We fly mapping and crop surveys from small airstrips and now hire aircraft in for the longer flights. We want our own fixed-wing twin-boom pusher UAV, with wheels for runway take-off.

1. Volume: 60 aircraft a year.
2. Payload: up to 5 kg. The standard camera weighs 3 kg, measures 110 x 100 x 150 mm high and has four M4 holes on 80 x 80 mm in its base. Its 44 mm lens reaches 44 mm below the base, 28 mm behind the middle. It needs 7.4 V at 2 A and a clear view straight down, and wet runways must not soil its window.
3. Endurance: 4 hours with the standard camera, surveying at 22 to 28 m/s. Flights with 5 kg may be shorter.
4. Dry mass: 19 kg, with batteries and standard camera.
5. Loads: 4 g in gusts and turns; 3 g at touchdown.
6. Ground: it steers itself on hard strips and has at least 150 mm under the propeller when standing.
7. Size: span up to 4.1 m and length up to 2.6 m. Taken apart for the van, no section is longer than 1.9 m.
8. Heat: it stands in full sun, with skins at 65 °C, and must stay true and free to move.
9. Stopping: the propulsion can be stopped by a switch outside and by radio, and stops if the control electronics lose power.
10. Field work: energy is replenished without opening the aircraft. Camera and electronics come out with hand tools.
11. Maker: a light-aircraft workshop with sheet, wood, composite, machining, printing, electronics and paint departments, and outside suppliers for castings, mouldings, forgings, tube and standard parts.

# The design

**Four hours in the air decide the weight**

I start with energy. Suppose the aircraft takes off at 26 kg, or 255 N, and glides at about 10 to 1. At 25 m/s it needs 25.5 N × 25 m/s = 640 W in the air, and about 1.06 kW at the shaft with a propeller at 60%. Four hours take 4.3 kWh. Batteries at 200 Wh/kg would weigh 21 kg, more than the whole dry aircraft may. Petrol at 0.8 kg/kWh comes to 3.4 kg. So it is a petrol engine with a 6 litre tank, which holds 4.4 kg.

The engine is a bought 55 cc opposed twin of 4.2 kW at 7,600 rpm, which is 5.3 N m. It drives a 20 x 12 inch propeller directly. The pitch speed is 0.305 m × 127 rev/s = 39 m/s, above the fastest survey speed. 

The wing has 1.06 square metres. At 22 m/s and 26 kg it needs a lift coefficient of 255 / (296 × 1.06) = 0.81, well short of the stall at about 1.2. The chord is 362 mm out to just past the booms, then tapers to 164 mm. Over the winglets the span is 3.71 m.

**A wing that comes apart**

A one-piece wing breaks the 1.9 m limit. Two panels of about 1.72 m meet it, so a centre section with two more joints gains nothing. At 4 g the bending at each root is 115 N × 0.72 m × 4 = 330 N m. Metal fittings on the spar's caps, 50 mm apart, would have to pass 6.6 kN into strips of 16 square millimetres. A tube that reaches 460 mm into each panel turns the same moment into a couple of about 0.7 kN. I choose a carbon tube of 36 x 33 mm. Its section modulus is 1,346 mm³, so it sees about 245 MPa. Where it ends, the moment is 157 N m, and the spar's two 8 x 2 mm carbon caps carry about 195 MPa. Spruce forms the web between them. Two M5 bolts hold each panel on flat aluminium studs, and the electrical plug mates as the wing slides home.

**Skins that must stay flat in the sun**

Carbon or glass laminate would be lighter. But each aircraft has 32 skins and joining strips, so 1,920 a year would each hold a mould through lay-up and cure. I form them from ASA sheet, rout the openings and accept the extra mass. Forming asks for draft and for halves that release in one direction, so wing, tailplane and fins part along their middle.

ASA grows by about 0.4% between 20 and 65 °C, and the spars hold it back. A 0.8 mm strip 22 mm wide with hinged edges buckles at 3.6 × (0.8/22)² = 0.48%. So rigid foam backs most of the skins of the wing, the tailplane and the fins, with cells no wider than 22 mm except in the curved noses, where some reach 32 mm. Flat skin over 25 mm would buckle at 3.6 × (0.8/25)² = 0.37%, before it has grown by 0.4%, so the cells behind the spar drop from three abreast to two only close to the wingtip. Foam also backs the tailplane between the elevators, the wing behind the boom clamps and the fins' feet, which would be bare over 54 mm or more. The feet are small enough for solid foam, at about 5 g each. Solid cores would add roughly 0.6 kg in the wing alone at 30 kg/m³; lattices leave most of that out. The router cuts them.

Frames and ribs are laser-cut plywood, many with tabs or slots that locate them for bonding. Winglets, tailplane tips, servo frames and hinge blocks are printed in ASA, because their shapes are closed or fine and the numbers are small.

**Booms and tail**

The tailplane may lift 120 N at 28 m/s, or 60 N a boom, 0.99 m behind the boom's rear clamp. That is 59 N m. A 42 x 40 mm carbon tube has a modulus of 1,290 mm³ and sees 46 MPa. An aluminium hanger on the spar holds each boom's front end and a slit clamp holds it 180 mm further back. The tail comes off as one section with both booms. The propeller's tips pass 294 mm from the tubes.

**What moves, and what moves it**

Each control surface has its own 40 x 20 mm servo, rated at 0.7 N m with a 2 N m peak. Arms and horns are both 25 mm long, so the ratio is one. The aileron needs most: with a hinge coefficient of 0.3 at 28 m/s it takes 0.3 × 480 × 0.645 × 0.06² = 0.33 N m. One hinge locates each surface and the others float 1.5 mm each way, or 2.5 mm on the elevators, since the plastic grows. The throttle needs about 0.5 N m from the same type of servo.

The nose wheel trails its steering axis by 68 mm. With 5 kg aboard it carries about 40 N, and scrubbing takes 40 × 0.7 × 0.068 = 1.9 N m. The steering servo is rated at 1.6 N m and its saver gives at 4 N m, so it manages this in bursts but not continuously.

**Wheels and engine mount**

A one-piece 7075 aluminium bow springs the main wheels. If they touch down alone at 3 g, each takes 765 / 2 = 380 N, and the bow sees about 257 MPa at its bolt holes, half its yield. The nose leg slides 25 mm against a spring of 14.6 N/mm, from 73 to 440 N. A hardened steel leg runs in dry bushes inside a bronze barrel. Two screws let the whole nose gear drop out through the belly, once its cover and pushrod are off.

The engine plate floats between eight silicone cushions on four posts. The cushions work in shear. I estimate 38 and 54 Hz for the mount, against 83 Hz and more from the firing; that needs a test. After 2.25 mm of sway they meet the posts.

**Balance, fuel and wiring**

The engine at the back needs weight in front, so the flight battery and camera sit in the nose. The centre of gravity should then lie about 111 mm behind the root's leading edge. The polyethylene tank lies around that point, so burning fuel hardly moves it. It is rotationally moulded, with both openings on top so that no seal lies under the fuel. The filler cap is on the spine.

The 42 Ah battery feeds about 5.4 A in flight, or 22 Ah in four hours. Each servo has its own fuse. Tail leads run inside the booms and unplug at the wing. The ignition has its own battery, in series with an outside switch and a relay that opens without power. Both batteries charge through a socket in the belly hatch.

The camera stands on four rubber buffers on a tray behind the belly hatch, which comes down as one after four screws. A small servo swings an aluminium shutter over the window on the runway.

**Order of building**

The pod's frames go together on their floors before the shells close. Tank, nose gear, engine and tray then go in from outside, so each can come out again. Wings follow, then the tail with its booms, and the propeller last.

**Check against the brief**

The model that follows doesn't yet have the last of the foam, which is asked for under heat. It can't be released before that is laid out and the buyer has answered on mass.

- Volume: the processes suit 60 a year. Not costed.
- Payload: 5 kg fits the take-off mass with 2.4 kg of fuel, which at 0.85 kg an hour lasts about 2.8 hours. It also moves the centre of gravity about 40 mm forward, so the elevators' power to flare must be worked out. The view straight down is clear: the 44 mm lens looks through a 52 mm port, and the open shutter stands 4 mm clear of it. The shutter's effect against spray is to be tested.
- Endurance and speed: 4.4 kg of fuel against an estimated 3.4 kg at 25 m/s. To be tested, above all at 28 m/s.
- Dry mass: missed. Pod 4.4, wings 5.1, booms and tail 2.8, gear 2.2, engine 2.3 and equipment 4.8 make about 21.6 kg against 19. This is mostly the price of plastic skins, about 4 kg for 4 m². I ask the buyer: will 21.6 kg do, or shall I work out whether laminate could save 2.6 kg of that, and what its moulds would cost?
- 4 g and 3 g: not shown yet. The joiner's 245 MPa and the caps' 195 MPa must be set against the suppliers' strengths at 65 °C. The bow's 257 MPa leaves out the notch at its holes, so its fatigue must be worked out. The whole airframe is to be load-tested and drop-tested.
- Ground: 183 mm under the propeller, but only about 160 with the bow sagging. That estimate is too near the 150 asked for, so the sag of bow and tyres at 26 kg must be worked out and measured. With 5 kg aboard, steering takes 1.9 N m against the servo's rated 1.6: the trail must shrink to 57 mm or the servo be rated higher. Steering under the full payload is then to be tested.
- Size: met, with 3.71 m span, 2.34 m length and a longest section of 1.72 m, against 4.1, 2.6 and 1.9 m.
- Heat: missed by the skins, and to be tested once they are backed. The elevator may grow 1.6 mm over the 400 mm between its hinges, and its outer end may move 1.9 mm. If it jams aloft, the aircraft can come down on people. A float of 1.5 mm and end gaps of 2 mm would leave only 0.1 mm for errors in bonding, so the outer hinge floats 2.5 mm each way and both ends stand 3 mm clear, which lets one skin serve top and bottom; that leaves at least 1.1 mm. The rudders keep about 0.8 mm, but the ailerons only 0.4 mm, since their outer ends may move 1.6 mm into a gap of 2 mm. So each aileron's float and end gaps are to be gauged once it is bonded. Whether the skins stay flat over the wider cells in the noses must also be seen. Bare flats remain where pins, plugs and leads pass: 40 mm wide at the wing roots, 30 mm between the tailplane's end ribs and 44 mm beside the fins' keels. Two more have nothing in the way: 46 mm behind the spar between aileron and winglet, and up to 30 mm along the wing's trailing edge inboard of the ailerons. Even over 30 mm the skin buckles at 3.6 × (0.8/30)² = 0.26%, before it has grown by 0.4%. So foam must be laid out in all these places until no flat is wider than 22 mm, for a few tens of grams. The control surfaces grow freely and need none. The pod's bare 1.2 mm sides do: a flat 36 mm wide buckles at 3.6 × (1.2/36)² = 0.4%, and theirs are far wider, so foam or stringers must be drawn there too.
- Stopping: met by the switch and relay in series; the autopilot holds the relay shut, so a radio command or lost power opens it.
- Field work: met, by the filler cap, the charging socket and the four-screw tray.

Some limits remain for the handbook. A payload under 3 kg needs ballast on the camera's mounts. With the bay empty the aircraft needs a trestle under its tail and must not fly. A broken wire to the master switch leaves the power on, which I prefer to losing it aloft. The control surfaces have no balance weights, so flutter must be tested.

design.py (build123d, millimetres) builds the pieces and their assembly, and ends with product, the parts list, where each made piece names the folder of its shop programs. Part 1 of 5:

FILE: design.py
"""Twin-boom pusher UAV. x points forward from the wing's root leading edge, y to port, z up from the ground."""

import functools
import math
from bisect import bisect
from collections import namedtuple

from build123d import *


GLUE = 0.18  # bond line between a skin and what it lies on
SEAM = 0.09  # half the bond line between two skins
TRIM = 0.15  # how far a skin's trimmed end stays from what it butts against
EDGE = 0.45  # half the thickness of a trailing edge
CORNER = 2.5  # radius in routed corners
PATCH = 140  # longest run between two sections of a skin
PLY, PLY_MID, PLY_THICK, PLY_RING = 3, 4, 6, 9
THIN_SHEET, SHEET, PLATE = 2.28, 3.04, 6.35  # aluminium

# A flying surface: stations of (place along the span, leading edge, chord, thickness), camber, skin, edge
Panel = namedtuple("Panel", "stations camber wall edge")
# A control surface: length, run of its hinge line in x, chord and nose radius at both ends, hinges and horn along it
Flap = namedtuple("Flap", "length rake chords noses hinges horn")

# Wing
WING_Z, ROOT_Y, KINK_Y, TIP_Y = 505, 140, 620, 1790
ROOT_CHORD, ROOT_THICK, TIP_LE, TIP_CHORD, TIP_THICK = 362, 54, -46, 164, 25
CAMBER = 0.035
WING = Panel(((ROOT_Y + TRIM, 0, ROOT_CHORD, ROOT_THICK), (KINK_Y, 0, ROOT_CHORD, ROOT_THICK), (TIP_Y, TIP_LE, TIP_CHORD, TIP_THICK)), CAMBER, 0.8, EDGE)
WINGLET_BEND, WINGLET_CANT, WINGLET_LENGTH, WINGLET_WALL = 26, 70, 138, 1
SPIGOT = 10  # how far a winglet or tailplane tip reaches into the skins
WINGLET_TIP = (-146, 52, 6)  # leading edge, chord, thickness
AILERON_Y, AILERON_X = 1084, -232  # inner end of the hinge line
AILERON = Flap(645, 0.096, (70, 49), (11, 7.6), (12, 304, 633), 268)
AILERON_SPLIT, BRIDGE_W, BRIDGE_KNUCKLE, BRIDGE_TAIL = 3, 60, 22, 46  # the aileron's halves part at the middle hinge, which bridges them
SPAR_X, SPAR_T, SPAR_CAP = -100, 8, 2  # a spruce web between two carbon caps
JOINER_X, JOINER_Z, JOINER_D, JOINER_BORE, JOINER_LENGTH = -128, 12, 36, 33, 1200
SLEEVE_D, SLEEVE_BORE, SLEEVE_LENGTH = 38, 36.2, 470
BOLT_Y, STUDS = 165, ((-54, 13.5), (-250, 8))  # wing bolts; x and z of the studs that they screw into
STUD_W, STUD_T, STUD_LENGTH, STUD_HEAD, BOLT_SEAT = 14, 9.53, 36, (26, 6), 11.5
PLUG_X, PLUG_Z, PLUG_D, PLUG_FLAT, PLUG_LENGTH = -80, 11, 12, 11, 22
CORE_Y, DUCT_X, CORE_REACH, CORE_CORNER = 186, -76, 0.92, 5  # the cores' inner end, the duct ahead of the spar, their share of the chord
CORE_WEB, CORE_NOSE, CORE_CELL, CORE_LENGTH = 4, 10, (11, 22), 200  # the cores are lattices: webs, leading edge, narrowest and widest cell, longest cell

# Booms
BOOM_Y, BOOM_Z, BOOM_D, BOOM_BORE, BOOM_FRONT, BOOM_END = 568, 467, 42, 40, -104, -1160
HANGER_X, HANGER_D, HANGER_NECK, HANGER_SPAN = -272, 48.4, 30, 54  # rear hanger
CLAMP_T, CLAMP_BORE, CLAMP_SLIT, CLAMP_ANGLE, CLAMP_RADIUS, CLAMP_LUG = 12.7, 42.1, 2.5, 70, 27, 9  # its slit and pinch screw
DOUBLER = (39.8, 37.8, 100)  # inside the boom, under the clamp
FERRULE_PILOT, FERRULE_SCREWS, FERRULE_SPIGOT = 18, 29, 30
FAIRING_WALL, FAIRING_JOINT = 1.2, -122
FAIRING = (  # x, half width, depth, height, fullness of the upper half
    (-420, 22.5, 22.5, 22.5, 2), (-395, 24, 24, 26, 2.1), (-360, 25.5, 25.5, 34, 2.6), (-310, 26, 26, 44, 3.6), (-200, 26, 26, 44, 4),
    (-60, 26, 26, 42, 3.6), (0, 26, 26, 31, 2.4), (40, 25, 25, 25, 2), (68, 20, 20, 20, 2), (86, 12, 12, 12, 2), (93, 4, 4, 4, 2))

# Tail; the fin's stations count upward from the boom
TAIL_WALL = 0.8
TAIL_END, TAIL_LE, TAIL_CHORD, TAIL_THICK, TAIL_SPAR_X = 548, -1208, 225, 30, -1250
TAILPLANE = Panel(((TRIM - TAIL_END, TAIL_LE, TAIL_CHORD, TAIL_THICK), (TAIL_END - TRIM, TAIL_LE, TAIL_CHORD, TAIL_THICK)), 0, TAIL_WALL, EDGE)
ELEVATOR_Y, ELEVATOR_X = 111, -1378
ELEVATOR = Flap(424, 0, (55, 55), (8, 8), (12, 412), 212)
FIN_FOOT, FIN_TOP = -104, 276
FIN = Panel(((FIN_FOOT, -1234, 151, 16), (-30, -1167, 248, 28), (24, -1167, 270, 28), (FIN_TOP, -1383, 157, 24.5)), 0, TAIL_WALL, EDGE)
RUDDER_Y, RUDDER_X = 19, -1360
RUDDER = Flap(FIN_TOP - RUDDER_Y, -0.49, (75, 54), (8, 8), (20, 243), 86)
SOCKET = ((-1262, 7), (-1235, 13), (-1205, 18.5), (-1180, 21.4), (-1160, 22), (-1100, 22), (-1026, 22))  # x, radius
TAIL_BOLTS, TAIL_LEAD_X = (-1261, -1335), -1276  # the front bolt stands at the quarter chord
TAIL_PIN, TAIL_PIN_BORE, TAIL_PIN_HEAD, TAIL_PIN_NOSE, TAIL_PIN_THREAD, TAIL_RIBS = 10, 7, (14, 2), 6, 13, (497, 531)
FIN_SPAR_T, FIN_SPAR_AHEAD, FIN_TENON, RUDDER_TENON = 6, 98.5, (20, 12), 10  # the fin's spar lies just ahead of the servo; its tenon's width at both ribs
KEEL_LOW, KEEL_TONGUE = -30, 70

# Hinges and linkages
COVE, END_GAP, SPAR_GAP = 5, 2, 12.5  # skin's lip and rear spar ahead of a hinge line; gap at a control surface's ends
HINGE_W, HINGE_BACK, HINGE_TAIL, HINGE_PIN, HINGE_PLAY = 14, 7, 20, 2, 0.1
HINGE_SIGHT = 1.3  # beside a knuckle, so that both ends of its rivet can be seen
HINGE_LOCATE, HINGE_FLOAT = 0.25, 1.5  # end play each way: one hinge locates a control surface, the others let it grow with warmth
ELEVATOR_GAP, ELEVATOR_FLOAT = 3, 2.5  # an elevator does all its growing away from its inner hinge, so it gets more room
ARM, ARM_Y = 25, 15.5  # servo arms and horns are alike in length
HORN_TANG, HORN_RIB = (-22, -9), (-30, -3)  # ends in x
COVER_X, COVER_Y, COVER_T = 31, (-38, 31), 1.6  # servo hatch: half length, ends along the hinge, thickness
COVER_SCREWS = [(x, y) for x in (-23, 23) for y in (-33.5, 26.5)]
SERVO_L, SERVO_W, SERVO_EARS, SERVO_EAR_T, SERVO_UP, SERVO_DOWN, SERVO_AXIS = 40.4, 20, 54.5, 2.5, 10, 26.7, 10.1
SERVO_HOLES = [(x, y) for x in (-24.75, 24.75) for y in (-5, 5)]  # standard servo, 49.5 x 10
SERVO_LIFT = COVER_T + 0.2 + SERVO_W / 2
FRAME_T, FRAME_WALL, FRAME_RIB = 7.9, 1.2, (2, 18)  # servo frame: flange, wall, thickness and spacing of its ribs
AILERON_REACH, ELEVATOR_REACH, RUDDER_REACH = 58, 82, 57  # hinge line to the middle of the servo hatch
LINK_BALL, LINK_LENGTH, LINK_THREAD = 6, 21, 8

# Pod
POD_WALL, POD_LEAN, BELLY_Z = 1.2, 0.025, 292
POD = (  # x, half width, bottom, top, fullness, height of the widest line
    (-505, 88, 338, 526, 2.6, 432), (-420, 108, 294, 547, 2.8, 424), (-280, 120, 266, 562, 3, 418), (-100, 122, 260, 568, 3, 415),
    (150, 122, 258, 562, 3, 410), (380, 119, 258, 542, 2.9, 396), (520, 107, 262, 510, 2.7, 380), (610, 83, 278, 468, 2.4, 368),
    (660, 57, 303, 426, 2.2, 362), (682, 38, 323, 400, 2.05, 361), (694, 22, 339, 383, 2, 361))
POD_TAIL, POD_NOSE, PROBE_Z, PROBE_TIP, PROBE_D = POD[0][0], POD[-1][0], 361, 797, 6
STUB = Panel(((0, 0, ROOT_CHORD, ROOT_THICK), (ROOT_Y, 0, ROOT_CHORD, ROOT_THICK)), CAMBER, POD_WALL, 2.2)
FILLER_X, FILLER_D, CAP_D, ANTENNA_X = -81, 26.5, 40, -464
NOSE_FRAME_X, BAY_FRONT_X, BAY_REAR_X, WING_FRONT_X, TANK_FRAME_X, WING_REAR_X = 638, 546, 50, -28, -174, -228
STRIP_T, SPINE_STRIP_W, BELLY_STRIP_Z, BELLY_STRIP_END = 1, 48, (284, 316), 600  # joining strips inside the pod's seams
TAB, SILL_Z, GEAR_FLOOR_Z, WEB_Z = 30, 310, 291, (400, 494)
HATCH_X, HATCH_Z, HATCH_GAP, SILL_WIDE_X = (64, 543), 281, 1, 365  # the hatch is the belly below this height; the tank goes through its wide part
TRAY_X, TRAY_W, TRAY_SCREW_Y = (68, 522), 116, 40
TANK_X, TANK_W, TANK_Z, TANK_WALL, TANK_CORNER = (-219, 48.5), 164, (321, 477), 3, 24
PAD, TANK_PAD, PAD_Z = 6, 8, 385  # foam pads: as fitted, and those of the tank before it squeezes them
TANK_ROOM, COLLAR_T, COLLAR_W, COLLAR_SQUEEZE, COLLAR_GAP = 4, 20, 16, 1.5, 72  # the tank lies in two foam collars, clear of the frames

# Engine and propeller
SHAFT_Z, POSTS, ENGINE_FEET, ENGINE_LENGTH = 437, 104, 44, 86
# The cushions stand clear of their posts and work in shear: the engine rolls on them at 38 Hz and shuttles at 54 Hz, under the 83 to 127 Hz of its firing
CUSHION, CUSHION_SQUEEZE, CUSHION_D, CUSHION_BORE, CUSHION_NECK = 9, 1.5, 19, 12.5, 15
POST_D, POST_FOOT, POST_SPIGOT = 8, 2, 1.5
FIREWALL_SCREWS = [(y, z) for y in (-73, 73) for z in (402, 462)] + [(0, 355), (0, 511)]
THROTTLE_X, THROTTLE_Z, THROTTLE_SERVO_X = 34, 38, -430  # butterfly shaft behind the engine's feet and over the crankshaft
PROP_D, PROP_PITCH, PROP_HUB, PROP_THICK, PROP_BOLTS = 508, 305, 42, 22, 25

# Landing gear
MAIN_X, MAIN_TYRE, NOSE_X, NOSE_TYRE = -174, (115, 30), 522, (84, 28)
BOW_TIP, BOW_HOLE, AXLE_HOLE, BEARER_W = 12, 6.6, 8.4, 22
BEAM_Y, BEAM_DEPTH, BEAM_TENON = 54, 16, 11  # under the gear floor
BOW_TOP, BOW_BOLTS = 258, [(x, y) for x in (-24, 24) for y in (-36, 36)]
BOW = ((97, 80, 14, 40), (128, 58, 40, 40), (90, 42, 36, 40), (68, 32, 0, 0))  # from the middle: straight, width at its end, bend, inner radius
HUB_D, HUB_W, HUB_RIM, RIM_D, HUB_BORE, FORK_W, BEARING, SPACER = 46, 28, 3, 53, 14, 38.1, (8, 16, 5), (10.5, 8.2)
STEER_X, STEER_SERVO_X, SHELF_Z, SHELF_TAB, CROWN_Z = 590, 533, 345, 44, 180
LEG_D, LEG_PLAY, STROKE, CROSS_PIN, LEG_BUSH = 12, 0.04, 25, 4, (14, 15)
BARREL_D, BARREL_BORE, BARREL_FOOT, BARREL_COLLAR, CIRCLIP_GROOVE = 18, 12.5, 250, (24, 2), (17, 1.3)
GUIDE_D, GUIDE_FLANGE, GUIDE_SCREW_X = 25, (53, 5), 21
WELL, WELL_POSTS = (60, 66), [(24, y) for y in (-26, 26)]  # the nose gear drops out through this opening in the belly
SPRING_WIRE, SPRING_D, SPRING_COILS, SPRING_FREE, SPRING_SEAT = 3, 22, 8, 72.5, (24, 13, 2.5)  # 14.6 N/mm, 73 to 440 N

# Equipment: the flight battery and the camera balance the engine and the tail; a lighter payload is made up to 3 kg on the camera's mounts
BATTERY, BATTERY_X, BATTERY_Z, BATTERY_SHELF_W = (102, 96, 66), 555, 386, 68
CLEAT, CLEAT_PLAY, STRAP_SLOT = 10, 0.5, (4, 27)
IGNITION_BATTERY, IGNITION_BATTERY_X, STRAP_W, STRAP_T = (48, 92, 24), 339, 25, 1.5
CAMERA, CAMERA_X, LENS_X, LENS_D, BUFFER = (110, 100, 150), 432, 404, 44, 15  # the camera scans a line across the track, 17 degrees behind the nose tyre
PORT_D, PORT_LIP, PANE, PANE_Z = 52, 58, (58, 2), 266  # the camera's window
SHUTTER_D, SHUTTER_T, SHUTTER_Z, SHUTTER_GAP, SHUTTER_OFF, SHUTTER_SWING = 60, 1.52, 257, 0.5, 30, 90  # its pivot lies as far behind the lens as beside it
MICRO, MICRO_EARS, MICRO_AXIS, MICRO_UP, MICRO_HOLES, MICRO_HUB, MICRO_SCREWS = (22.8, 12.2, 22.7), 32.3, 5.3, 4.3, 27.8, (12.4, 2.6), 8.4  # micro servo
BOARD, BOARD_X, BOARD_HOLES, BOARD_LIFT = (76, 104), 136, (66, 94), 8
PILOT, PILOT_X, PILOT_Y, RADIO, RADIO_Y, RECEIVER, RECEIVER_Y = (82, 46, 30), 222, 32, (64, 32, 14), -14, (46, 20, 10), -46
SWITCH_X, SWITCH_Y, SWITCH_DEPTH, CHARGE_X, CHARGE_D, CHARGE_DEPTH = 124, 22, 18, 152, 16, 16
SOCKETS = {  # where the leads meet the power board, from its middle
    "battery": (27, 8), "autopilot": (31, -25), "left wing": (-31, 26), "right wing": (-31, -26), "steering": (-14, -46), "throttle": (-14, 46),
    "ignition battery": (16, 47), "ignition": (1, 46), "camera": (16, -46), "master switch": (-14, -22), "ignition switch": (-14, 22), "charge": (14, -12),
    "shutter": (-14, -31)}

LOW, HIGH = (Align.CENTER, Align.CENTER, Align.MIN), (Align.CENTER, Align.CENTER, Align.MAX)


# ---------------------------------------------------------------- curves and places


def between(rows, at):
    """The row at a place, on straight lines through the given rows."""
    k = min(max(bisect([r[0] for r in rows], at), 1), len(rows) - 1)
    a, b = rows[k - 1], rows[k]
    return [u + (v - u) * (at - a[0]) / (b[0] - a[0]) for u, v in zip(a[1:], b[1:])]


def faired(rows, at):
    """The row at a place, on smooth curves that never overshoot the given rows."""
    rates = [[(v - u) / (b[0] - a[0]) for u, v in zip(a[1:], b[1:])] for a, b in zip(rows, rows[1:])]
    slopes = [rates[0], *([2 * p * q / (p + q) if p * q > 0 else 0 for p, q in zip(a, b)] for a, b in zip(rates, rates[1:])), rates[-1]]
    if not rows[0][0] < at < rows[-1][0]:
        return between(rows, at)
    k = bisect([r[0] for r in rows], at) - 1
    h = rows[k + 1][0] - rows[k][0]
    t = (at - rows[k][0]) / h
    return [(1 + 2 * t) * (1 - t) ** 2 * a + t * (1 - t) ** 2 * h * p + t * t * (3 - 2 * t) * b + t * t * (t - 1) * h * q
            for a, b, p, q in zip(rows[k][1:], rows[k + 1][1:], slopes[k], slopes[k + 1])]


def steps(start, end, count):
    return [start + (end - start) * k / count for k in range(count + 1)]


def curve(points):
    return Edge.make_spline([Vector(p) for p in points], parameters=list(range(len(points))))


def closed(points, *corners):
    """A spline through the points, closed by straight lines over the corners."""
    path = [points[-1], *corners, points[0]]
    return Wire([curve(points), *(Edge.make_line(a, b) for a, b in zip(path, path[1:]))])


def frame(origin, x_dir, z_dir):
    return Plane(origin=origin, x_dir=x_dir, z_dir=z_dir).location


def both(place, flips="Y"):
    """A place to port and its twin to starboard, for a piece that is symmetric along the axis named."""
    p = Plane(place)
    origin, x, z = (Vector(v.X, -v.Y, v.Z) for v in (p.origin, p.x_dir, p.z_dir))
    return [place, frame(origin, -x if flips == "X" else x, -z if flips == "Z" else z)]


def spot(place, *point):
    """A point of a piece, in the product."""
    return [round(v, 3) for v in (place * Pos(*point)).position]


def way(place, *direction):
    return [round(v, 6) for v in (place * Pos(*direction)).position - place.position]


def window(length, width, at=Pos(), radius=CORNER):
    with BuildSketch() as sketch:
        RectangleRounded(length, width, radius) if radius else Rectangle(length, width)
    return at * sketch.sketch.face()


def disc(d, x, y):
    return Pos(x, y) * Face(Wire.make_circle(d / 2))


def plate(outline, thickness, holes=()):
    """A flat piece about its middle plane."""
    with BuildPart() as part:
        with BuildSketch():
            add(outline)
            for hole in holes:
                add(hole, mode=Mode.SUBTRACT)
        extrude(amount=thickness / 2, both=True)
    return part.part


def turned(profile):
    """A round piece about z, from its corners (radius, z)."""
    with BuildPart() as part:
        with BuildSketch(Plane.XZ):
            Polygon(*profile, align=None)
        revolve(axis=Axis.Z)
    return part.part


def tube(d, bore, length):
    with BuildPart() as part:
        Cylinder(d / 2, length, align=LOW)
        Hole(bore / 2)
    return part.part


def shell(outer, room, cuts=(), reach=100):
    """A formed skin, with its openings routed along z."""
    with BuildPart() as part:
        add(outer)
        add(room, mode=Mode.SUBTRACT)
        for cut in cuts:
            extrude(Pos(0, 0, -reach) * cut, amount=2 * reach, dir=(0, 0, 1), mode=Mode.SUBTRACT)
    return part.part


def mirrored(piece, about=Plane.XZ):
    with BuildPart() as part:
        add(piece)
        mirror(about=about, mode=Mode.REPLACE)
    return part.part


# ---------------------------------------------------------------- aerofoils: x forward, y along the span, side 1 above z = 0


def foil(panel, y, s, side):
    """x and height of the outside at a share s of the chord: NACA four-digit thickness on a camber line."""
    nose, chord, thick = between(panel.stations, y)
    half = 5 * thick * (0.2969 * math.sqrt(s) - 0.126 * s - 0.3516 * s**2 + 0.2843 * s**3 - 0.1036 * s**4)
    arch = s * (0.8 - s) / 0.16 if s < 0.4 else (0.2 + 0.8 * s - s * s) / 0.36
    return Vector(nose - s * chord, half + side * panel.camber * chord * arch + panel.edge * s)


def outward(panel, y, s, side):
    along = (foil(panel, y, s + 1e-5, side) - foil(panel, y, s, side)).normalized() if s else Vector(0, 1)
    return Vector(along.Y, -along.X)


def shares(count):
    return [(1 - math.cos(0.85 * math.pi * k / count)) / (1 - math.cos(0.85 * math.pi)) for k in range(count + 1)]


@functools.cache
def contour(panel, y, side, inset, count=18, past=0):
    end = 1 + past / between(panel.stations, y)[1]
    return [foil(panel, y, s * end, side) - outward(panel, y, s * end, side) * inset for s in shares(count)]


def height(panel, x, y, side, inset=0):
    """How far the outside, or what lies inset under it, stands from the parting."""
    return between([(-p.X, p.Y) for p in contour(panel, y, side, inset, 120)], -x)[0] + SEAM


def inside(panel, x, y, side):
    return height(panel, x, y, side, panel.wall + GLUE)


def trailing(panel, y):
    nose, chord, _ = between(panel.stations, y)
    return nose - chord


def trailing_edge(panel, side=1):
    """The line that the router follows, from past one end to past the other."""
    ys = [row[0] for row in panel.stations]
    return [(trailing(panel, y), side * y) for y in (ys[0] - 4, *ys[1:-1], ys[-1] + 4)]


def half_wire(points, y, side, skirt):
    """One half's section; a room runs on below the parting in a drafted skirt."""
    points = [Vector(p.X, y, side * (p.Y + SEAM)) for p in points]
    if not skirt:
        return closed(points, Vector(points[-1].X, y, side * SEAM))
    return closed(points, Vector(points[-1].X - skirt / 8, y, -side * skirt), Vector(points[0].X + skirt / 8, y, -side * skirt))


@functools.cache
def panel_half(panel, side, room=False):
    """One half's outside, or its room, which is also the forming tool and runs past the edges."""
    ends = [row[0] for row in panel.stations]
    ys = [y for a, b in zip(ends, ends[1:]) for y in steps(a, b, math.ceil((b - a) / PATCH))[:-1]] + ends[-1:]
    if room:
        ys = [ys[0] - 6, *ys[1:-1], ys[-1] + 6]
    return Solid.make_loft([half_wire(contour(panel, y, side, panel.wall * room, past=5 * room), y, side, 8 * room) for y in ys], ruled=True)


def foil_wire(panel, y, inset=0, at=None, reach=0.78):
    """A whole section, from the upper trailing edge round the nose; with an inset it ends at a share of the chord, where it gets thin."""
    past = (reach - 1) * between(panel.stations, y)[1] if inset > 0 else 0
    upper, lower = (contour(panel, y, side, inset, past=past) for side in (1, -1))
    points = [(p.X, p.Y + SEAM) for p in upper[:0:-1]] + [(upper[0].X, 0)] + [(p.X, -p.Y - SEAM) for p in lower[1:]]
    return closed([((at or Pos()) * Pos(x, y, z)).position for x, z in points])


# A foam core: its flying surface, the corners of its outline in plan, and the fields that are cut into cells, each between two rows of (y, front, rear)
Core = namedtuple("Core", "panel corners fields")


def core_body(core):
    """All that fits between the skins along the core's span."""
    ys = [y for _, y in core.corners]
    return Solid.make_loft([foil_wire(core.panel, y, core.panel.wall + GLUE, reach=CORE_REACH) for y in (min(ys), max(ys))], ruled=True)


def core_cells(start, end):
    """The corners of a field's cells, with a web round each."""
    ys = steps(start[0] + CORE_WEB / 2, end[0] - CORE_WEB / 2, math.ceil((end[0] - start[0]) / CORE_LENGTH))

    def across(*ends):
        narrow, wide = sorted(front - rear - CORE_WEB for front, rear in (between((start, end), y) for y in ends))
        return min(math.floor(narrow / (CORE_CELL[0] + CORE_WEB)), math.ceil(wide / (CORE_CELL[1] + CORE_WEB)))

    def edge(y, k, count):
        front, rear = between((start, end), y)
        xs = steps(front - CORE_WEB / 2, rear + CORE_WEB / 2, count)
        return [(xs[k] - CORE_WEB / 2, y), (xs[k + 1] + CORE_WEB / 2, y)]

    rows = [(a + CORE_WEB / 2, b - CORE_WEB / 2) for a, b in zip(ys, ys[1:])]
    return [edge(a, k, across(a, b))[::-1] + edge(b, k, across(a, b)) for a, b in rows for k in range(across(a, b))]


def core_cell(corners):
    with BuildSketch() as sketch:
        Polygon(*corners, align=None)
        fillet(sketch.vertices(), CORE_CORNER)
    return sketch.sketch


def core_plan(core):
    """Routed, so that its inside corners are round."""
    with BuildSketch() as sketch:
        Polygon(*core.corners, align=None)
        face = sketch.sketch.face()
        hollow = [v for v in sketch.vertices() if (face & disc(1, v.X, v.Y)).area > 0.5]
        if hollow:
            fillet(hollow, CORE_CORNER)
        for field in core.fields:
            add([core_cell(corners) for corners in core_cells(*field)], mode=Mode.SUBTRACT)
    return sketch.sketch.face()


@functools.cache
def foam_core(core):
    """Bonded to both skins, it keeps them from buckling and backs their seam at the leading edge."""
    with BuildPart() as part:
        add(core_body(core))
        extrude(core_plan(core), amount=50, both=True, mode=Mode.INTERSECT)
    return part.part


def nose_core(panel, y0, y1, x0, x1):
    """From the leading edge back to a straight line."""
    nose = lambda y: between(panel.stations, y)[0]
    field = [(y, nose(y) + CORE_WEB - CORE_NOSE, x) for y, x in ((y0, x0), (y1, x1))]
    return Core(panel, ((x0, y0), (nose(y0), y0), (nose(y1), y1), (x1, y1)), (tuple(field),))


def core_field(front, *rear):
    """From a line along the span back to two corners."""
    return tuple((y, front, x) for x, y in rear)


def rear_core(panel, front, inner, outer):
    return Core(panel, ((front, inner[1]), (front, outer[1]), outer, inner), (core_field(front, inner, outer),))


def core_tail(panel, y):
    nose, chord, _ = between(panel.stations, y)
    return nose - CORE_REACH * chord + 2, y


def rib_outline(panel, y, thickness, front=None, rear=None):
    """What fits between the skins at y, from front to rear in x; left out, to where the section gets thin."""
    faces = (y - thickness / 2, y + thickness / 2)
    free = lambda x, side: min(inside(panel, x, v, side) for v in faces)
    nose = min(between(panel.stations, v)[0] for v in faces) - panel.wall - 2.5
    xs = steps(trailing(panel, y), nose, 200)
    front = nose if front is None else front
    rear = next(x for x in xs if free(x, 1) + free(x, -1) > 3) if rear is None else rear
    xs = [front + (rear - front) * s for s in shares(14)]
    upper, lower = ([Vector(x, side * free(x, side)) for x in xs] for side in (1, -1))
    return Face(Wire([curve(upper), Edge.make_line(upper[-1], lower[-1]), curve(lower[::-1]), Edge.make_line(lower[0], upper[0])]))


def lightening(panel, y, spans, web=5):
    """Slots between the given x, which leave a web to each skin."""
    holes = []
    for front, rear in spans:
        top, bottom = (min(inside(panel, x, y, side) for x in (front, rear)) - web for side in (1, -1))
        holes.append(window(front - rear, top + bottom, Pos((front + rear) / 2, (top - bottom) / 2), min(top + bottom, front - rear) / 2.2))
    return holes


def rib_at(y):
    return frame((0, y, 0), (1, 0, 0), (0, -1, 0))


def spar_at(start, end):
    along = (Vector(end) - Vector(start)).normalized()
    return frame(start, along, along.cross(Vector(0, 0, 1)))


def spar_edges(panel, start, end, thickness):
    """Where a web from start to end in plan, laid along x, meets the upper and the lower skin."""
    place, length = spar_at(start, end), math.dist(start, end)
    kinks = [length * (row[0] - start[1]) / (end[1] - start[1]) for row in panel.stations[1:-1] if start[1] + 20 < row[0] < end[1]]
    runs = [0, *steps(kinks[0], length, 6)] if kinks else steps(0, length, 1 if start[0] == end[0] else 4)
    return [[(u, side * min(inside(panel, *spot(place, u, 0, w * thickness / 2)[:2], side) for w in (1, -1))) for u in runs] for side in (1, -1)]


def spar_outline(panel, start, end, thickness, cap=0):
    upper, lower = spar_edges(panel, start, end, thickness)
    return Face(Wire.make_polygon([(u, v + cap) for u, v in lower] + [(u, v - cap) for u, v in upper[::-1]]))


def end_gap(flap):
    return ELEVATOR_GAP if flap is ELEVATOR else END_GAP


def bay(flap, x, y, open_end=False):
    """What is routed from a skin for its control surface, whose hinge line starts at x, y."""
    ends = (-end_gap(flap), flap.length + (8 if open_end else end_gap(flap)))
    lip = COVE * math.hypot(1, flap.rake)
    front = [(x + flap.rake * v + lip, y + v) for v in ends]
    with BuildSketch() as sketch:
        Polygon(*front, *((u - lip - chord - 8, v) for (u, v), chord in zip(front[::-1], flap.chords[::-1])), align=None)
        fillet(sketch.vertices(), CORNER)
    return sketch.sketch.face()


# ---------------------------------------------------------------- control surfaces: the hinge line starts at the origin


def flap_row(flap, y):
    return between(((0, flap.chords[0], flap.noses[0]), (flap.length, flap.chords[1], flap.noses[1])), y)


def on_hinge(flap, y):
    """A place on the hinge line, with its y along it."""
    return Pos(flap.rake * y, y) * Rot(0, 0, -math.degrees(math.atan(flap.rake)))


def flap_contour(flap, y, inset=0, past=0):
    """A round nose and a flat flank, square to the hinge line and then seen along the stream."""
    chord, nose = flap_row(flap, y)
    stretch = math.hypot(1, flap.rake)
    chord, nose = chord / stretch, nose - SEAM
    wedge = math.asin((nose - EDGE) / chord)
    points = [((nose - inset) * math.cos(a), (nose - inset) * math.sin(a)) for a in steps(0, math.pi / 2 + wedge, 8)]
    points.append((-chord - past, points[-1][1] - (chord + past + points[-1][0]) * math.tan(wedge)))
    return [Vector(flap.rake * y + x * stretch, z) for x, z in points]


def flap_edge(flap, span=None):
    start, end = span or (0, flap.length)
    return [(flap_contour(flap, y)[-1].X, y) for y in (start - 4, end + 4)]


def flap_height(flap, y, back, inset=0):
    """Height of the flank, so far behind the hinge line and square to it."""
    x, y = spot(on_hinge(flap, y), -back, 0, 0)[:2]
    a, b = flap_contour(flap, y, inset)[-2:]
    return a.Y + (b.Y - a.Y) * (x - a.X) / (b.X - a.X) + SEAM


@functools.cache
def flap_half(flap, room=False):
    wires = []
    for y in steps(-6 * room, flap.length + 6 * room, 3 if flap is AILERON else 1):
        *nose, tail = (Vector(p.X, y, p.Y + SEAM) for p in flap_contour(flap, y, TAIL_WALL * room, 5 * room))
        skirt = (Vector(tail.X - 1, y, -8), Vector(nose[0].X + 1, y, -8)) if room else (Vector(tail.X, y, SEAM),)
        wires.append(closed(nose, tail, *skirt))
    return Solid.make_loft(wires, ruled=True)


def knuckle(flap, y):
    return BRIDGE_KNUCKLE if flap is AILERON and y == flap.hinges[1] else HINGE_W


def flap_cuts(flap):
    """Notches for the hinges, and the slot for the horn's tang."""
    notches = [window(26, knuckle(flap, y) + 2 * HINGE_SIGHT, on_hinge(flap, y) * Pos(13 - HINGE_BACK - 0.3), 1.3) for y in flap.hinges]
    return [*notches, window(HORN_TANG[1] - HORN_TANG[0] + 2.4, SHEET + 0.4, on_hinge(flap, flap.horn) * Pos(sum(HORN_TANG) / 2), 1.3)]


@functools.cache
def flap_skin(flap):
    return shell(flap_half(flap), flap_half(flap, True), flap_cuts(flap))


def flap_rib(flap, y):
    """Closes an end of a control surface."""
    a, b = (flap_contour(flap, y + v, TAIL_WALL + GLUE) for v in (-PLY / 2, PLY / 2))
    front = min(a, b, key=lambda points: points[0].X)
    flank = lambda x: min(p[-2].Y + (p[-1].Y - p[-2].Y) * (x - p[-2].X) / (p[-1].X - p[-2].X) for p in (a, b)) + SEAM
    tail = next(x for x in steps(a[-1].X, a[-2].X, 60) if flank(x) > 1.1)
    nose = [(p.X, min(p.Y + SEAM, flank(p.X))) for p in front[1:-2]]
    with BuildSketch() as sketch:
        with BuildLine():
            Spline(*((x, -z) for x, z in nose[::-1]), (front[0].X, 0), *nose)
            Polyline(nose[-1], (tail, flank(tail)), (tail, -flank(tail)), (nose[-1][0], -nose[-1][1]))
        make_face()
    return plate(sketch.sketch, PLY)


def hinge_block(flap, y, nose, play, width=HINGE_W - 0.4, tail=HINGE_TAIL):
    """The moving half of a hinge: its knuckle fills the notch, its tail is bonded between the skins."""
    flank = lambda v, back: flap_height(flap, y + v, back, TAIL_WALL + GLUE)
    near = flank(knuckle(flap, y) / 2, HINGE_BACK)
    with BuildPart() as part:
        for v in (-width / 2, width / 2):
            with BuildSketch(Plane.XZ.offset(-v)):
                Polygon(*((-back, side * flank(v, back)) for back, side in ((HINGE_BACK, 1), (tail, 1), (tail, -1), (HINGE_BACK, -1))), align=None)
        loft(ruled=True)
        with BuildSketch(Plane.XZ):
            Circle(nose)
            Polygon((0, nose), (-HINGE_BACK, near + TAIL_WALL), (-HINGE_BACK, -near - TAIL_WALL), (0, -nose), align=None)
            with Locations((-HINGE_BACK - 10, 0)):
                Rectangle(20, 30, mode=Mode.SUBTRACT)
            Circle(HINGE_PIN / 2, mode=Mode.SUBTRACT)
        extrude(amount=knuckle(flap, y) / 2 - 0.2, both=True)
        with Locations((5.5, 0, 0)):
            Box(20, SHEET + 2 * play, 30, mode=Mode.SUBTRACT)  # slot for the tongue
    return part.part


def horn(flap):
    """Its tang is bonded through both skins; the eye hangs under the hinge line."""
    rear, front = HORN_TANG
    skin = lambda x: flap_height(flap, flap.horn, -x)
    with BuildSketch() as sketch:
        Polygon((front, skin(front)), (rear, skin(rear)), (rear, -skin(rear) - GLUE), (rear - 5, -skin(rear - 5) - GLUE), (rear - 5, -skin(rear) - 2.5),
                (-2.5, -ARM - 3.7), (4.2, -ARM + 1.6), (-3, -skin(-3) - GLUE), (front, -skin(front) - GLUE), align=None)
        with Locations((0, -ARM)):
            Circle(4.5)
    return plate(sketch.sketch, SHEET, [disc(3, 0, -ARM)])  # tapped M3


def horn_rib(flap):
    """Lies against the horn's tang and spreads its load over both skins."""
    upper = [(x, min(flap_height(flap, flap.horn + v, -x, TAIL_WALL + SEAM) for v in (-5, 5))) for x in HORN_RIB]
    with BuildSketch() as sketch:
        Polygon(*((x, -z) for x, z in upper), *upper[::-1], align=None)
    return plate(sketch.sketch, PLY)


AILERON_HALVES = ((0, AILERON.hinges[1] - AILERON_SPLIT / 2), (AILERON.hinges[1] + AILERON_SPLIT / 2, AILERON.length))


@functools.cache
def aileron_skin(outer):
    with BuildPart() as part:
        add(flap_skin(AILERON))
        split(bisect_by=Plane.XZ.offset(-AILERON_HALVES[outer][1 - outer]), keep=Keep.BOTTOM if outer else Keep.TOP)
    return part.part


def make_aileron_skin_a():
    return aileron_skin(0)


def make_aileron_skin_b():
    return mirrored(aileron_skin(0), Plane.XY)


def make_outer_aileron_skin_a():
    return aileron_skin(1)


def make_outer_aileron_skin_b():
    return mirrored(aileron_skin(1), Plane.XY)


def make_elevator_skin():
    return flap_skin(ELEVATOR)


def make_rudder_skin_a():
    return flap_skin(RUDDER)


def make_rudder_skin_b():
    return mirrored(flap_skin(RUDDER), Plane.XY)


def make_aileron_inner_rib():
    return flap_rib(AILERON, PLY / 2)


def make_aileron_outer_rib():
    return flap_rib(AILERON, AILERON.length - PLY / 2)


def make_elevator_rib():
    return flap_rib(ELEVATOR, PLY / 2)


def make_rudder_foot_rib():
    return flap_rib(RUDDER, PLY / 2)


def make_rudder_top_rib():
    return flap_rib(RUDDER, RUDDER.length - PLY / 2)


def make_inner_aileron_hinge():
    return hinge_block(AILERON, AILERON.hinges[0], 10.9, HINGE_FLOAT)


def make_middle_aileron_hinge():
    return hinge_block(AILERON, AILERON.hinges[1], 9.4, HINGE_LOCATE, BRIDGE_W, BRIDGE_TAIL)


def make_outer_aileron_hinge():
    return hinge_block(AILERON, AILERON.hinges[2], 7.7, HINGE_FLOAT)


def make_elevator_hinge():
    return hinge_block(ELEVATOR, ELEVATOR.hinges[0], ELEVATOR.noses[0], HINGE_LOCATE)


def make_outer_elevator_hinge():
    return hinge_block(ELEVATOR, ELEVATOR.hinges[1], ELEVATOR.noses[1], ELEVATOR_FLOAT)


def make_lower_rudder_hinge():
    return hinge_block(RUDDER, RUDDER.hinges[0], RUDDER.noses[0], HINGE_LOCATE)


def make_upper_rudder_hinge():
    return hinge_block(RUDDER, RUDDER.hinges[1], RUDDER.noses[1], HINGE_FLOAT)


@functools.cache
def hinge_pin(width):
    """A semi-tubular rivet as set: its end is rolled over on the knuckle, so that it has a head on each side."""
    r, half = HINGE_PIN / 2, width / 2 - 0.2
    return turned([(0, half + 1), (1.3, half + 1), (2, half + 0.4), (2, half), (r, half), (r, -half), (1.7, -half), (1.7, -half - 0.3), (1.4, -half - 0.6), (0.9, -half - 0.6),
                   (0.6, -half - 0.2), (0.6, 0.6 - half), (0, 0.6 - half)])


def make_hinge_tongue():
    """The fixed half of every hinge: its tenon is bonded through a rear spar."""
    with BuildSketch() as sketch:
        Circle(4)
        Polygon((0, 4), (SPAR_GAP, 5), (SPAR_GAP, 3), (SPAR_GAP + 7, 3), (SPAR_GAP + 7.6, 2.4), (SPAR_GAP + 7.6, -2.4), (SPAR_GAP + 7, -3),
                (SPAR_GAP, -3), (SPAR_GAP, -5), (0, -4), align=None)
    return plate(sketch.sketch, SHEET, [disc(HINGE_PIN + HINGE_PLAY, 0, 0)])


def make_aileron_horn():
    return horn(AILERON)


def make_elevator_horn():
    return horn(ELEVATOR)


def make_rudder_horn():
    return horn(RUDDER)


def make_aileron_horn_rib():
    return horn_rib(AILERON)


def make_elevator_horn_rib():
    return horn_rib(ELEVATOR)


def make_rudder_horn_rib():
    return horn_rib(RUDDER)


# A control surface with its host: where it lies in the host, and its servo hatch (z points into the host)
Control = namedtuple("Control", "flap host place reach")


def middle(panel, x, y):
    return (height(panel, x, y, 1) - height(panel, x, y, -1)) / 2


def aileron_place():
    inner = Vector(AILERON_X, AILERON_Y, middle(WING, AILERON_X, AILERON_Y))
    x, y = AILERON_X + AILERON.rake * AILERON.length, AILERON_Y + AILERON.length
    outer = Vector(x, y, middle(WING, x, y))
    forward = Vector(AILERON.chords[0], 0, inner.Z).normalized()
    return frame(inner, forward, forward.cross(outer - inner))


AILERON_CONTROL = Control(AILERON, WING, aileron_place(), AILERON_REACH)
ELEVATOR_CONTROL = Control(ELEVATOR, TAILPLANE, Pos(ELEVATOR_X, ELEVATOR_Y), ELEVATOR_REACH)
RUDDER_CONTROL = Control(RUDDER, FIN, Pos(RUDDER_X, RUDDER_Y), RUDDER_REACH)


def horn_place(control):
    """On the hinge line at the horn, whose eye lies toward -z; the rudder's servo lies above its horn."""
    return control.place * on_hinge(control.flap, control.flap.horn) * Rot(180 if control.host is FIN else 0, 0, 0)


@functools.cache
def hatch_place(host):
    """The outer face of the servo hatch, laid into the skin."""
    control = next(c for c in (AILERON_CONTROL, ELEVATOR_CONTROL, RUDDER_CONTROL) if c.host is host)
    place, side = horn_place(control), 1 if host is FIN else -1
    depth = []
    for x in (-COVER_X, 0, COVER_X):
        u, v, _ = spot(place, control.reach + x, -ARM_Y, -12)
        depth.append(spot(place.inverse(), u, v, side * height(host, u, v, side))[2])
    tilt = math.degrees(math.atan2(depth[0] - depth[2], 2 * COVER_X))
    return place * Pos(control.reach, -ARM_Y, (depth[0] + 4 * depth[1] + depth[2]) / 6) * Rot(0, tilt, 0)


def hatch_opening(host, margin=0.5):
    x, y, _ = spot(hatch_place(host), 0, sum(COVER_Y) / 2, 0)
    u, v, _ = way(hatch_place(host), 1, 0, 0)
    return window(2 * (COVER_X + margin), COVER_Y[1] - COVER_Y[0] + 2 * margin, Pos(x, y) * Rot(0, 0, math.degrees(math.atan2(v, u))), 4 + margin)


# ---------------------------------------------------------------- wing skins, winglets and fairings


def wing_cuts(side):
    cuts = [bay(AILERON, AILERON_X, AILERON_Y)]
    if side > 0:
        return cuts + [disc(11, x, BOLT_Y) for x, _ in STUDS]
    slots = [window(thick + 1.2, HANGER_D + 3, Pos(x, BOOM_Y)) for x, thick in ((SPAR_X + (SPAR_T + PLATE) / 2, PLATE), (HANGER_X, CLAMP_T))]
    return cuts + slots + [disc(16, -30, BOOM_Y), hatch_opening(WING)]


@functools.cache
def wing_skin(side):
    return shell(panel_half(WING, side), panel_half(WING, side, True), wing_cuts(side))


def make_left_upper_wing_skin():
    return wing_skin(1)


def make_left_lower_wing_skin():
    return wing_skin(-1)


def make_right_upper_wing_skin():
    return mirrored(wing_skin(1))


def make_right_lower_wing_skin():
    return mirrored(wing_skin(-1))


def winglet_wire(run, inset):
    """A section of the winglet, so far along its bend and its blade."""
    bend, out = math.radians(WINGLET_CANT) * WINGLET_BEND, max(run, 0)
    turn = WINGLET_CANT * min(out / bend, 1)
    nose, chord = between(((0, TIP_LE, TIP_CHORD), (WINGLET_LENGTH, *WINGLET_TIP[:2])), out - 12 * math.tanh(out / 20) * (1 - out / WINGLET_LENGTH))
    thick, camber = faired(((-SPIGOT, TIP_THICK, CAMBER), (0, TIP_THICK, CAMBER), (bend + 8, 15, 0.4 * CAMBER), (WINGLET_LENGTH, WINGLET_TIP[2], 0.4 * CAMBER)), out)
    section = Panel(((0, nose, chord, thick), (1, nose, chord, thick)), camber, 0, EDGE)
    at = Pos(0, 0, WINGLET_BEND) * Rot(turn, 0, 0) * Pos(0, run - bend * turn / WINGLET_CANT, -WINGLET_BEND)
    return foil_wire(section, 0, inset, at)


@functools.cache
def make_left_winglet():
    runs, root = steps(-30, WINGLET_LENGTH, 21), WING.wall + GLUE + 1.4
    with BuildPart() as part:
        add(Solid.make_loft([winglet_wire(run, 0) for run in runs]))
        split(bisect_by=Plane.XZ, keep=Keep.BOTTOM)
        with BuildSketch(Plane.XZ):
            add(rib_outline(WING, TIP_Y - SPIGOT / 2, SPIGOT, TIP_LE - 1.2, TIP_LE - 0.8 * TIP_CHORD))
        extrude(amount=SPIGOT)  # bonded into the wing
        add(Solid.make_loft([winglet_wire(run, WINGLET_WALL + (root - WINGLET_WALL) * min(max(1 - run / 24, 0), 1)) for run in runs[:-1]]), mode=Mode.SUBTRACT)
    return part.part


def make_right_winglet():
    return mirrored(make_left_winglet())


@functools.cache
def fairing_body(inset):
    wires = []
    for x in [FAIRING[0][0] - 2 * bool(inset), -405, -390, -370, -350, -325, -300, -270, -230, -190, -150, -110, -80, -55, -30, -10, 10, 28, 44, 58, 69, 78, 85, *([89] if inset else [90, FAIRING[-1][0]])]:
        half, depth, top, full = faired(FAIRING, x)
        wall = inset * math.hypot(1, faired(FAIRING, x + 0.5)[0] - faired(FAIRING, x - 0.5)[0])
        points = []
        for a in steps(0, 2 * math.pi, 24)[:-1]:
            power, high = (full, top) if math.cos(a) < 0 else (2, depth)
            radius = (abs(math.sin(a)) ** power + abs(math.cos(a)) ** power) ** (-1 / power)
            points.append(Vector(x, (half - wall) * radius * math.sin(a), -(high - wall) * radius * math.cos(a)))
        wires.append(Wire([Edge.make_spline(points, periodic=True, parameters=list(range(25)))]))
    return Solid.make_loft(wires)


def fairing(front, rear):
    """A length of the boom fairing, about the boom's axis; it is open where it lies against the wing."""
    under = [(p.X, WING_Z - BOOM_Z - p.Y - SEAM) for p in contour(WING, BOOM_Y, -1, -GLUE)]
    with BuildPart() as part:
        add(fairing_body(0))
        add(fairing_body(FAIRING_WALL), mode=Mode.SUBTRACT)
        with BuildSketch(Plane.XZ):
            add(Face(closed(under, (under[-1][0], 60), (under[0][0], 60))))
        extrude(amount=40, both=True, mode=Mode.SUBTRACT)
        with Locations(((front + rear) / 2, 0, 0)):
            Box(front - rear, 120, 120, mode=Mode.INTERSECT)
    return part.part


PINCH = Rot(0, 0, CLAMP_ANGLE) * Pos(CLAMP_RADIUS, -CLAMP_LUG) * Rot(90, 0, 0)  # seat of the rear hanger's pinch screw, in the hanger


def make_boom_fairing():
    with BuildPart() as part:
        add(fairing(FAIRING_JOINT, FAIRING[0][0] - 1))
        with Locations(frame((HANGER_X, 0, 0), (0, 1, 0), (1, 0, 0)) * PINCH):
            Cylinder(4, 20, align=LOW, mode=Mode.SUBTRACT)  # for the pinch screw and its key
    return part.part


def make_boom_nose():
    x = SPAR_X + (SPAR_T + PLATE) / 2
    with BuildPart() as part:
        add(fairing(FAIRING[-1][0] + 1, FAIRING_JOINT + 0.3))
        with Locations((x, 0, -HANGER_D / 2)):
            Cylinder(3, 1.2, align=HIGH)  # seat on the front hanger
            Hole(1.7, 5)
    return part.part


# ---------------------------------------------------------------- tail skins


def tailplane_cuts(side):
    cuts = [bay(ELEVATOR, ELEVATOR_X, ELEVATOR_Y)] + ([hatch_opening(TAILPLANE)] if side < 0 else [])
    return cuts + [cut.mirror(Plane.XZ) for cut in cuts]


def make_upper_tailplane_skin():
    return shell(panel_half(TAILPLANE, 1), panel_half(TAILPLANE, 1, True), tailplane_cuts(1))


def make_lower_tailplane_skin():
    return shell(panel_half(TAILPLANE, -1), panel_half(TAILPLANE, -1, True), tailplane_cuts(-1))


@functools.cache
def fin_half(room=False):
    """Half a fin with half the boom's socket."""
    wires = []
    for x in steps(SOCKET[0][0], SOCKET[-1][0] + 6 * room, 14):
        radius = faired(SOCKET, x)[0] - TAIL_WALL * room
        points = [Vector(x, radius * math.cos(a), SEAM + (radius - SEAM) * math.sin(a)) for a in steps(0, math.pi, 12)]
        wires.append(closed(points, *([(x, -radius - 1, -8), (x, radius + 1, -8)] if room else [])))
    return panel_half(FIN, 1, room) + Solid.make_loft(wires)


def fin_cuts(inner):
    cuts = [bay(RUDDER, RUDDER_X, RUDDER_Y, True)]
    if inner:
        return cuts + [hatch_opening(FIN), disc(10, TAIL_LEAD_X, 0), *(disc(TAIL_PIN + 1, x, 0) for x in TAIL_BOLTS)]
    return cuts + [disc(10, x, 0) for x in TAIL_BOLTS]


@functools.cache
def fin_skin(inner):
    return shell(fin_half(), fin_half(True), fin_cuts(inner))


def make_left_inner_fin_skin():
    return fin_skin(True)


def make_left_outer_fin_skin():
    return mirrored(fin_skin(False), Plane.XY)


def make_right_inner_fin_skin():
    return mirrored(fin_skin(True), Plane.XY)


def make_right_outer_fin_skin():
    return fin_skin(False)


# ---------------------------------------------------------------- pod skins, in the product's coordinates


def pod_point(x, angle, inset=0):
    """A point of the pod's section at x; the angle runs from the spine down the port side."""
    def skin(u, a):
        half, bottom, top, full, mid = faired(POD, u)
        radius = (abs(math.sin(a)) ** full + abs(math.cos(a)) ** full) ** (-1 / full)
        y = half * radius * math.sin(a)
        return Vector(u, y, mid + ((top - mid if math.cos(a) > 0 else mid - bottom) - POD_LEAN * abs(y)) * radius * math.cos(a))

    point = skin(x, angle)
    if inset:
        normal = (skin(x, angle + 1e-3) - skin(x, angle - 1e-3)).cross(skin(x + 2, angle) - skin(x - 2, angle)).normalized()
        point += Vector(0, normal.Y, normal.Z) * inset / (1 - normal.X**2)
    return point


def pod_width(x, z, inset=0):
    return between([(p.Z, p.Y) for p in pod_section(x, inset)], z)[0]


@functools.cache
def pod_section(x, inset):
    return [pod_point(x, a, inset) for a in steps(math.pi, 0, 72)]


def pod_stations(rear, front, count):
    """Closer together toward the nose and the tail."""
    run = [math.cos(a) for a in steps(0.3, 2.95, count)]
    return [rear + (front - rear) * (c - run[0]) / (run[-1] - run[0]) for c in run]


@functools.cache
def pod_half(room=False):
    wires = []
    for x in pod_stations(POD_TAIL + TRIM - 6 * room, POD_NOSE - TRIM + 3 * room, 36):
        points = [pod_point(x, a, POD_WALL * room) + Vector(0, SEAM) for a in steps(0, math.pi, 24)]
        wires.append(closed(points, *([points[-1] + Vector(0, -8, -1), points[0] + Vector(0, -8, 1)] if room else [])))
    return Solid.make_loft(wires)

@functools.cache
def wing_stub(room=False):
    """The wing's root on the pod, which flares into its side."""
    end, rings = ROOT_Y - 0.3, []
    rim = [(foil(STUB, 0, s, side), outward(STUB, 0, s, side), side) for side, run in ((1, shares(16)[::-1]), (-1, shares(16)[1:])) for s in run]
    rim = [(Vector(p.X, 0, WING_Z + side * p.Y), Vector(n.X, 0, side * n.Y)) for p, n, side in rim]
    tail = [Vector(-math.sin(a), 0, -math.cos(a)) for a in steps(0, math.pi, 4)[1:-1]]
    rim += [(Vector(-ROOT_CHORD, 0, WING_Z) + n * STUB.edge, n) for n in tail]
    for point, normal in rim:
        flare = between(((-1, 20), (0, 22), (1, 13)), normal.Z)[0] + 5 * max(-point.X / ROOT_CHORD - 0.5, 0) * 2 * max(normal.Z, 0)
        foot = point + normal * flare
        corner, low = pod_width(point.X, point.Z) + 4, pod_width(foot.X, foot.Z) - 2
        a, b, c = Vector(0, end), Vector(0.04 * (end - corner), corner), Vector(flare, low)
        row = []
        for t in steps(-0.12 * room, 1.15 + 0.03 * room, 7):
            p, d = a * (1 - t) ** 2 + b * 2 * t * (1 - t) + c * t * t, ((b - a) * (1 - t) + (c - b) * t).normalized()
            p += Vector(d.Y, -d.X) * POD_WALL * room
            row.append(point + normal * p.X + Vector(0, p.Y))
        row[-1] = Vector(row[-1].X, min(row[-1].Y, pod_width(row[-1].X, row[-1].Z + normal.Z, POD_WALL * room) - 1), row[-1].Z)
        rings.append(row)
    rings = [list(ring) for ring in zip(*rings)]
    flat = lambda ring, y: [Vector(p.X, y, p.Z) for p in ring]
    rings[0] = flat(rings[0], end + 6 * room)
    wire = lambda ring: Wire([curve(ring[:-3]), curve([ring[-4], *ring[-3:], ring[0]])])
    wires, base = [wire(ring) for ring in rings], wire(flat(rings[-1], 12 - 2 * room))
    faces = [*Shell.make_loft(wires).faces(), *Shell.make_loft([wires[-1], base], ruled=True).faces(), Face(wires[0]), Face(base)]
    return Solid(Shell(faces)).fix()


def antenna_place():
    spine = lambda x: pod_point(x, 0)
    return Pos(spine(ANTENNA_X)) * Rot(0, -math.degrees(math.atan((spine(ANTENNA_X + 10).Z - spine(ANTENNA_X - 10).Z) / 20)), 0)


SPINE_HOLES = [(Pos(pod_point(FILLER_X, 0)), FILLER_D + 2.5), (antenna_place(), 12.5)]


@functools.cache
def make_left_pod_shell():
    with BuildPart() as part:
        add(pod_half())
        add(wing_stub())
        add(pod_half(True), mode=Mode.SUBTRACT)
        add(wing_stub(True), mode=Mode.SUBTRACT)
        split(bisect_by=Plane.XY.offset(BELLY_Z + SEAM))
        for place, d in SPINE_HOLES:
            with Locations(place * Rot(0, 0, -90)):
                Hole(d / 2, 10)
    return part.part


def make_right_pod_shell():
    return mirrored(make_left_pod_shell())


@functools.cache
def pod_belly(inset=0, past=0):
    """The pod's underside, to a little above the belly seam."""
    reach = math.radians(68 + 3 * past)
    return Solid.make_loft([closed([pod_point(x, a, inset) for a in steps(math.pi - reach, math.pi + reach, 18)])
                            for x in pod_stations(-470 - 4 * past, 660 + 2 * past, 30)])


STRIP_OUT, STRIP_IN = POD_WALL + GLUE, POD_WALL + GLUE + STRIP_T
SPINE_STRIP_X = (POD_TAIL + PLY_RING + 1, NOSE_FRAME_X - PLY_MID)


@functools.cache
def pod_crown(inset, past=0):
    """The pod's back, to a little beside the spine's strip."""
    wires = []
    for x in pod_stations(POD_TAIL + TRIM, POD_NOSE - TRIM, 36)[:-3]:
        reach = math.asin((SPINE_STRIP_W / 2 + 4 + 3 * past) / faired(POD, x)[0])
        points = [pod_point(x, a, inset) for a in steps(-reach, reach, 8)]
        wires.append(closed(points, *((x, points[k].Y + side * 8 * past, WEB_Z[0] - 4 * past) for k, side in ((-1, 1), (0, -1)))))
    return Solid.make_loft(wires)


def make_spine_strip():  # laps under the seam between the shells
    with BuildPart() as part:
        add(pod_crown(STRIP_OUT))
        with Locations((sum(SPINE_STRIP_X) / 2, 0, WING_Z)):
            Box(SPINE_STRIP_X[1] - SPINE_STRIP_X[0], SPINE_STRIP_W, 300, mode=Mode.INTERSECT)
        add(pod_crown(STRIP_IN, 1), mode=Mode.SUBTRACT)
        for place, d in SPINE_HOLES:
            with Locations(place * Rot(0, 0, -90)):
                Hole(d / 2, 10)
    return part.part


def make_belly_strip():  # laps inside the seam between the belly pan and the shells
    with BuildPart() as part:
        add(pod_belly(STRIP_OUT))
        with Locations((BELLY_STRIP_END, 0, BELLY_STRIP_Z[0])):
            Box(1200, 300, BELLY_STRIP_Z[1] - BELLY_STRIP_Z[0], align=(Align.MAX, Align.CENTER, Align.MIN), mode=Mode.INTERSECT)
        add(pod_belly(STRIP_IN, 1), mode=Mode.SUBTRACT)
    return part.part


def belly_opening():
    port = [Vector(x, pod_width(x, HATCH_Z) + HATCH_GAP) for x in steps(HATCH_X[0] - HATCH_GAP, HATCH_X[1] + HATCH_GAP, 10)]
    with BuildSketch() as sketch:
        with BuildLine():
            for side in (1, -1):
                Spline(*((p.X, side * p.Y) for p in port))
            for p in (port[0], port[-1]):
                Line(p, (p.X, -p.Y))
        make_face()
        fillet(sketch.vertices(), CORNER)
    return Pos(0, 0, BELLY_Z) * sketch.sketch.face()


def well_outline(margin=0):
    return window(WELL[0] + 2 * margin, WELL[1] + 2 * margin, Pos(STEER_X, 0, BELLY_Z), 4 + margin)


def belly_cuts():
    bearers = [window(BOW[0][1] + 4, BEARER_W + 2, Pos(MAIN_X, y, BELLY_Z)) for y in {y for _, y in BOW_BOLTS}]
    return [belly_opening(), *bearers, well_outline()]


TRAY_SCREWS = [(x, y) for x in (TRAY_X[0] + 12, TRAY_X[1] - 12) for y in (-TRAY_SCREW_Y, TRAY_SCREW_Y)]
CAMERA_SCREWS = [(CAMERA_X + x, y) for x in (-40, 40) for y in (-40, 40)]
VENT, DRAINS, DRAIN_D = (10, 64), [(x, 0) for x in (-240, -40, 36)], 5  # the tank's vent hose, and a drain for each bay round the tank
SHUTTER_PIVOT = (LENS_X - SHUTTER_OFF, SHUTTER_OFF)
MICRO_EYES = [(side * MICRO_HOLES / 2 - MICRO_AXIS, 0) for side in (-1, 1)]
HATCH_HOLES = [(PORT_LIP, LENS_X, 0), (14, *SHUTTER_PIVOT), *((6.6, SWITCH_X, y) for y in (-SWITCH_Y, SWITCH_Y)), (CHARGE_D + 0.5, CHARGE_X, 0), *((10, x, y) for x, y in TRAY_SCREWS + CAMERA_SCREWS)]


def make_belly_pan():
    with BuildPart() as part:
        add(shell(pod_belly(), pod_belly(POD_WALL, 1), [*belly_cuts(), *(Pos(0, 0, BELLY_Z) * disc(DRAIN_D, *at) for at in (VENT, *DRAINS))], 50))
        split(bisect_by=Plane.XY.offset(BELLY_Z - SEAM), keep=Keep.BOTTOM)
    return part.part


def make_belly_hatch():
    with BuildPart() as part:
        add(shell(pod_belly(), pod_belly(POD_WALL, 1), [Pos(0, 0, BELLY_Z) * disc(*hole) for hole in HATCH_HOLES], 50))
        with Locations((sum(HATCH_X) / 2, 0, HATCH_Z)):
            Box(HATCH_X[1] - HATCH_X[0], 300, 50, align=HIGH, mode=Mode.INTERSECT)
    return part.part


WELL_SEAT = SILL_Z - 2.5


def make_nose_gear_cover():  # its slot is pushed over the strut, and its posts are screwed to the nose gear floor
    with BuildPart() as part:
        extrude(well_outline(-0.5), amount=-30)
        add(pod_belly(COVER_T, 1), mode=Mode.SUBTRACT)
        with Locations(*((STEER_X + x, y, SILL_Z) for x, y in WELL_POSTS)):
            Cylinder(4.5, 40, align=HIGH)
            Hole(1.6)
        with Locations(*((STEER_X + x, y, WELL_SEAT) for x, y in WELL_POSTS)):
            Cylinder(3.1, 50, align=HIGH, mode=Mode.SUBTRACT)
        add(pod_belly(), mode=Mode.INTERSECT)
        with BuildSketch(Plane.XY.offset(BELLY_Z)):
            with Locations((STEER_X - WELL[0] / 2, 0)):
                SlotCenterToCenter(WELL[0], SPRING_SEAT[0] + 1.5)
        extrude(amount=-40, mode=Mode.SUBTRACT)
    return part.part


def make_window_bezel():  # bonded inside the hatch, with a flat lip through it for the shutter; the pane is sealed into it, and the shutter's servo screwed to it
    top = PANE_Z + PANE[1]
    seat = Pos(*SHUTTER_PIVOT, top)
    with BuildPart() as part:
        with Locations((LENS_X, 0, top)):
            Cylinder(PANE[0] / 2 + 4, 12, align=HIGH)
        extrude(seat * window(MICRO_EARS + 2, MICRO[1] + 8, Pos(-MICRO_AXIS, 0)), amount=-12)
        add(pod_belly(POD_WALL + GLUE), mode=Mode.INTERSECT)
        with Locations((LENS_X, 0, top)):
            Cylinder(PORT_LIP / 2 - 0.2, top - SHUTTER_Z - SHUTTER_GAP, align=HIGH)
            CounterBoreHole(PORT_D / 2, PANE[0] / 2 + 0.2, PANE[1])
        extrude(seat * window(MICRO[0] + 0.8, MICRO[1] + 0.8, Pos(-MICRO_AXIS, 0), 0.5), amount=-12, mode=Mode.SUBTRACT)
        with Locations(*(seat * Pos(*at) for at in MICRO_EYES)):
            Hole(0.85, 5)
    return part.part


def make_shutter():  # shut on the runway, it keeps the nose wheel's spray off the window; aloft it swings aft under the belly
    with BuildSketch() as sketch:
        with Locations((SHUTTER_OFF, -SHUTTER_OFF)):
            Circle(SHUTTER_D / 2)
        SlotCenterPoint((SHUTTER_OFF / 2, -SHUTTER_OFF / 2), (0, 0), 18)
    return plate(sketch.sketch, SHUTTER_T, [disc(2.2, side * MICRO_SCREWS / 2, 0) for side in (-1, 1)])


def make_camera_window():
    return plate(disc(PANE[0], 0, 0), PANE[1])
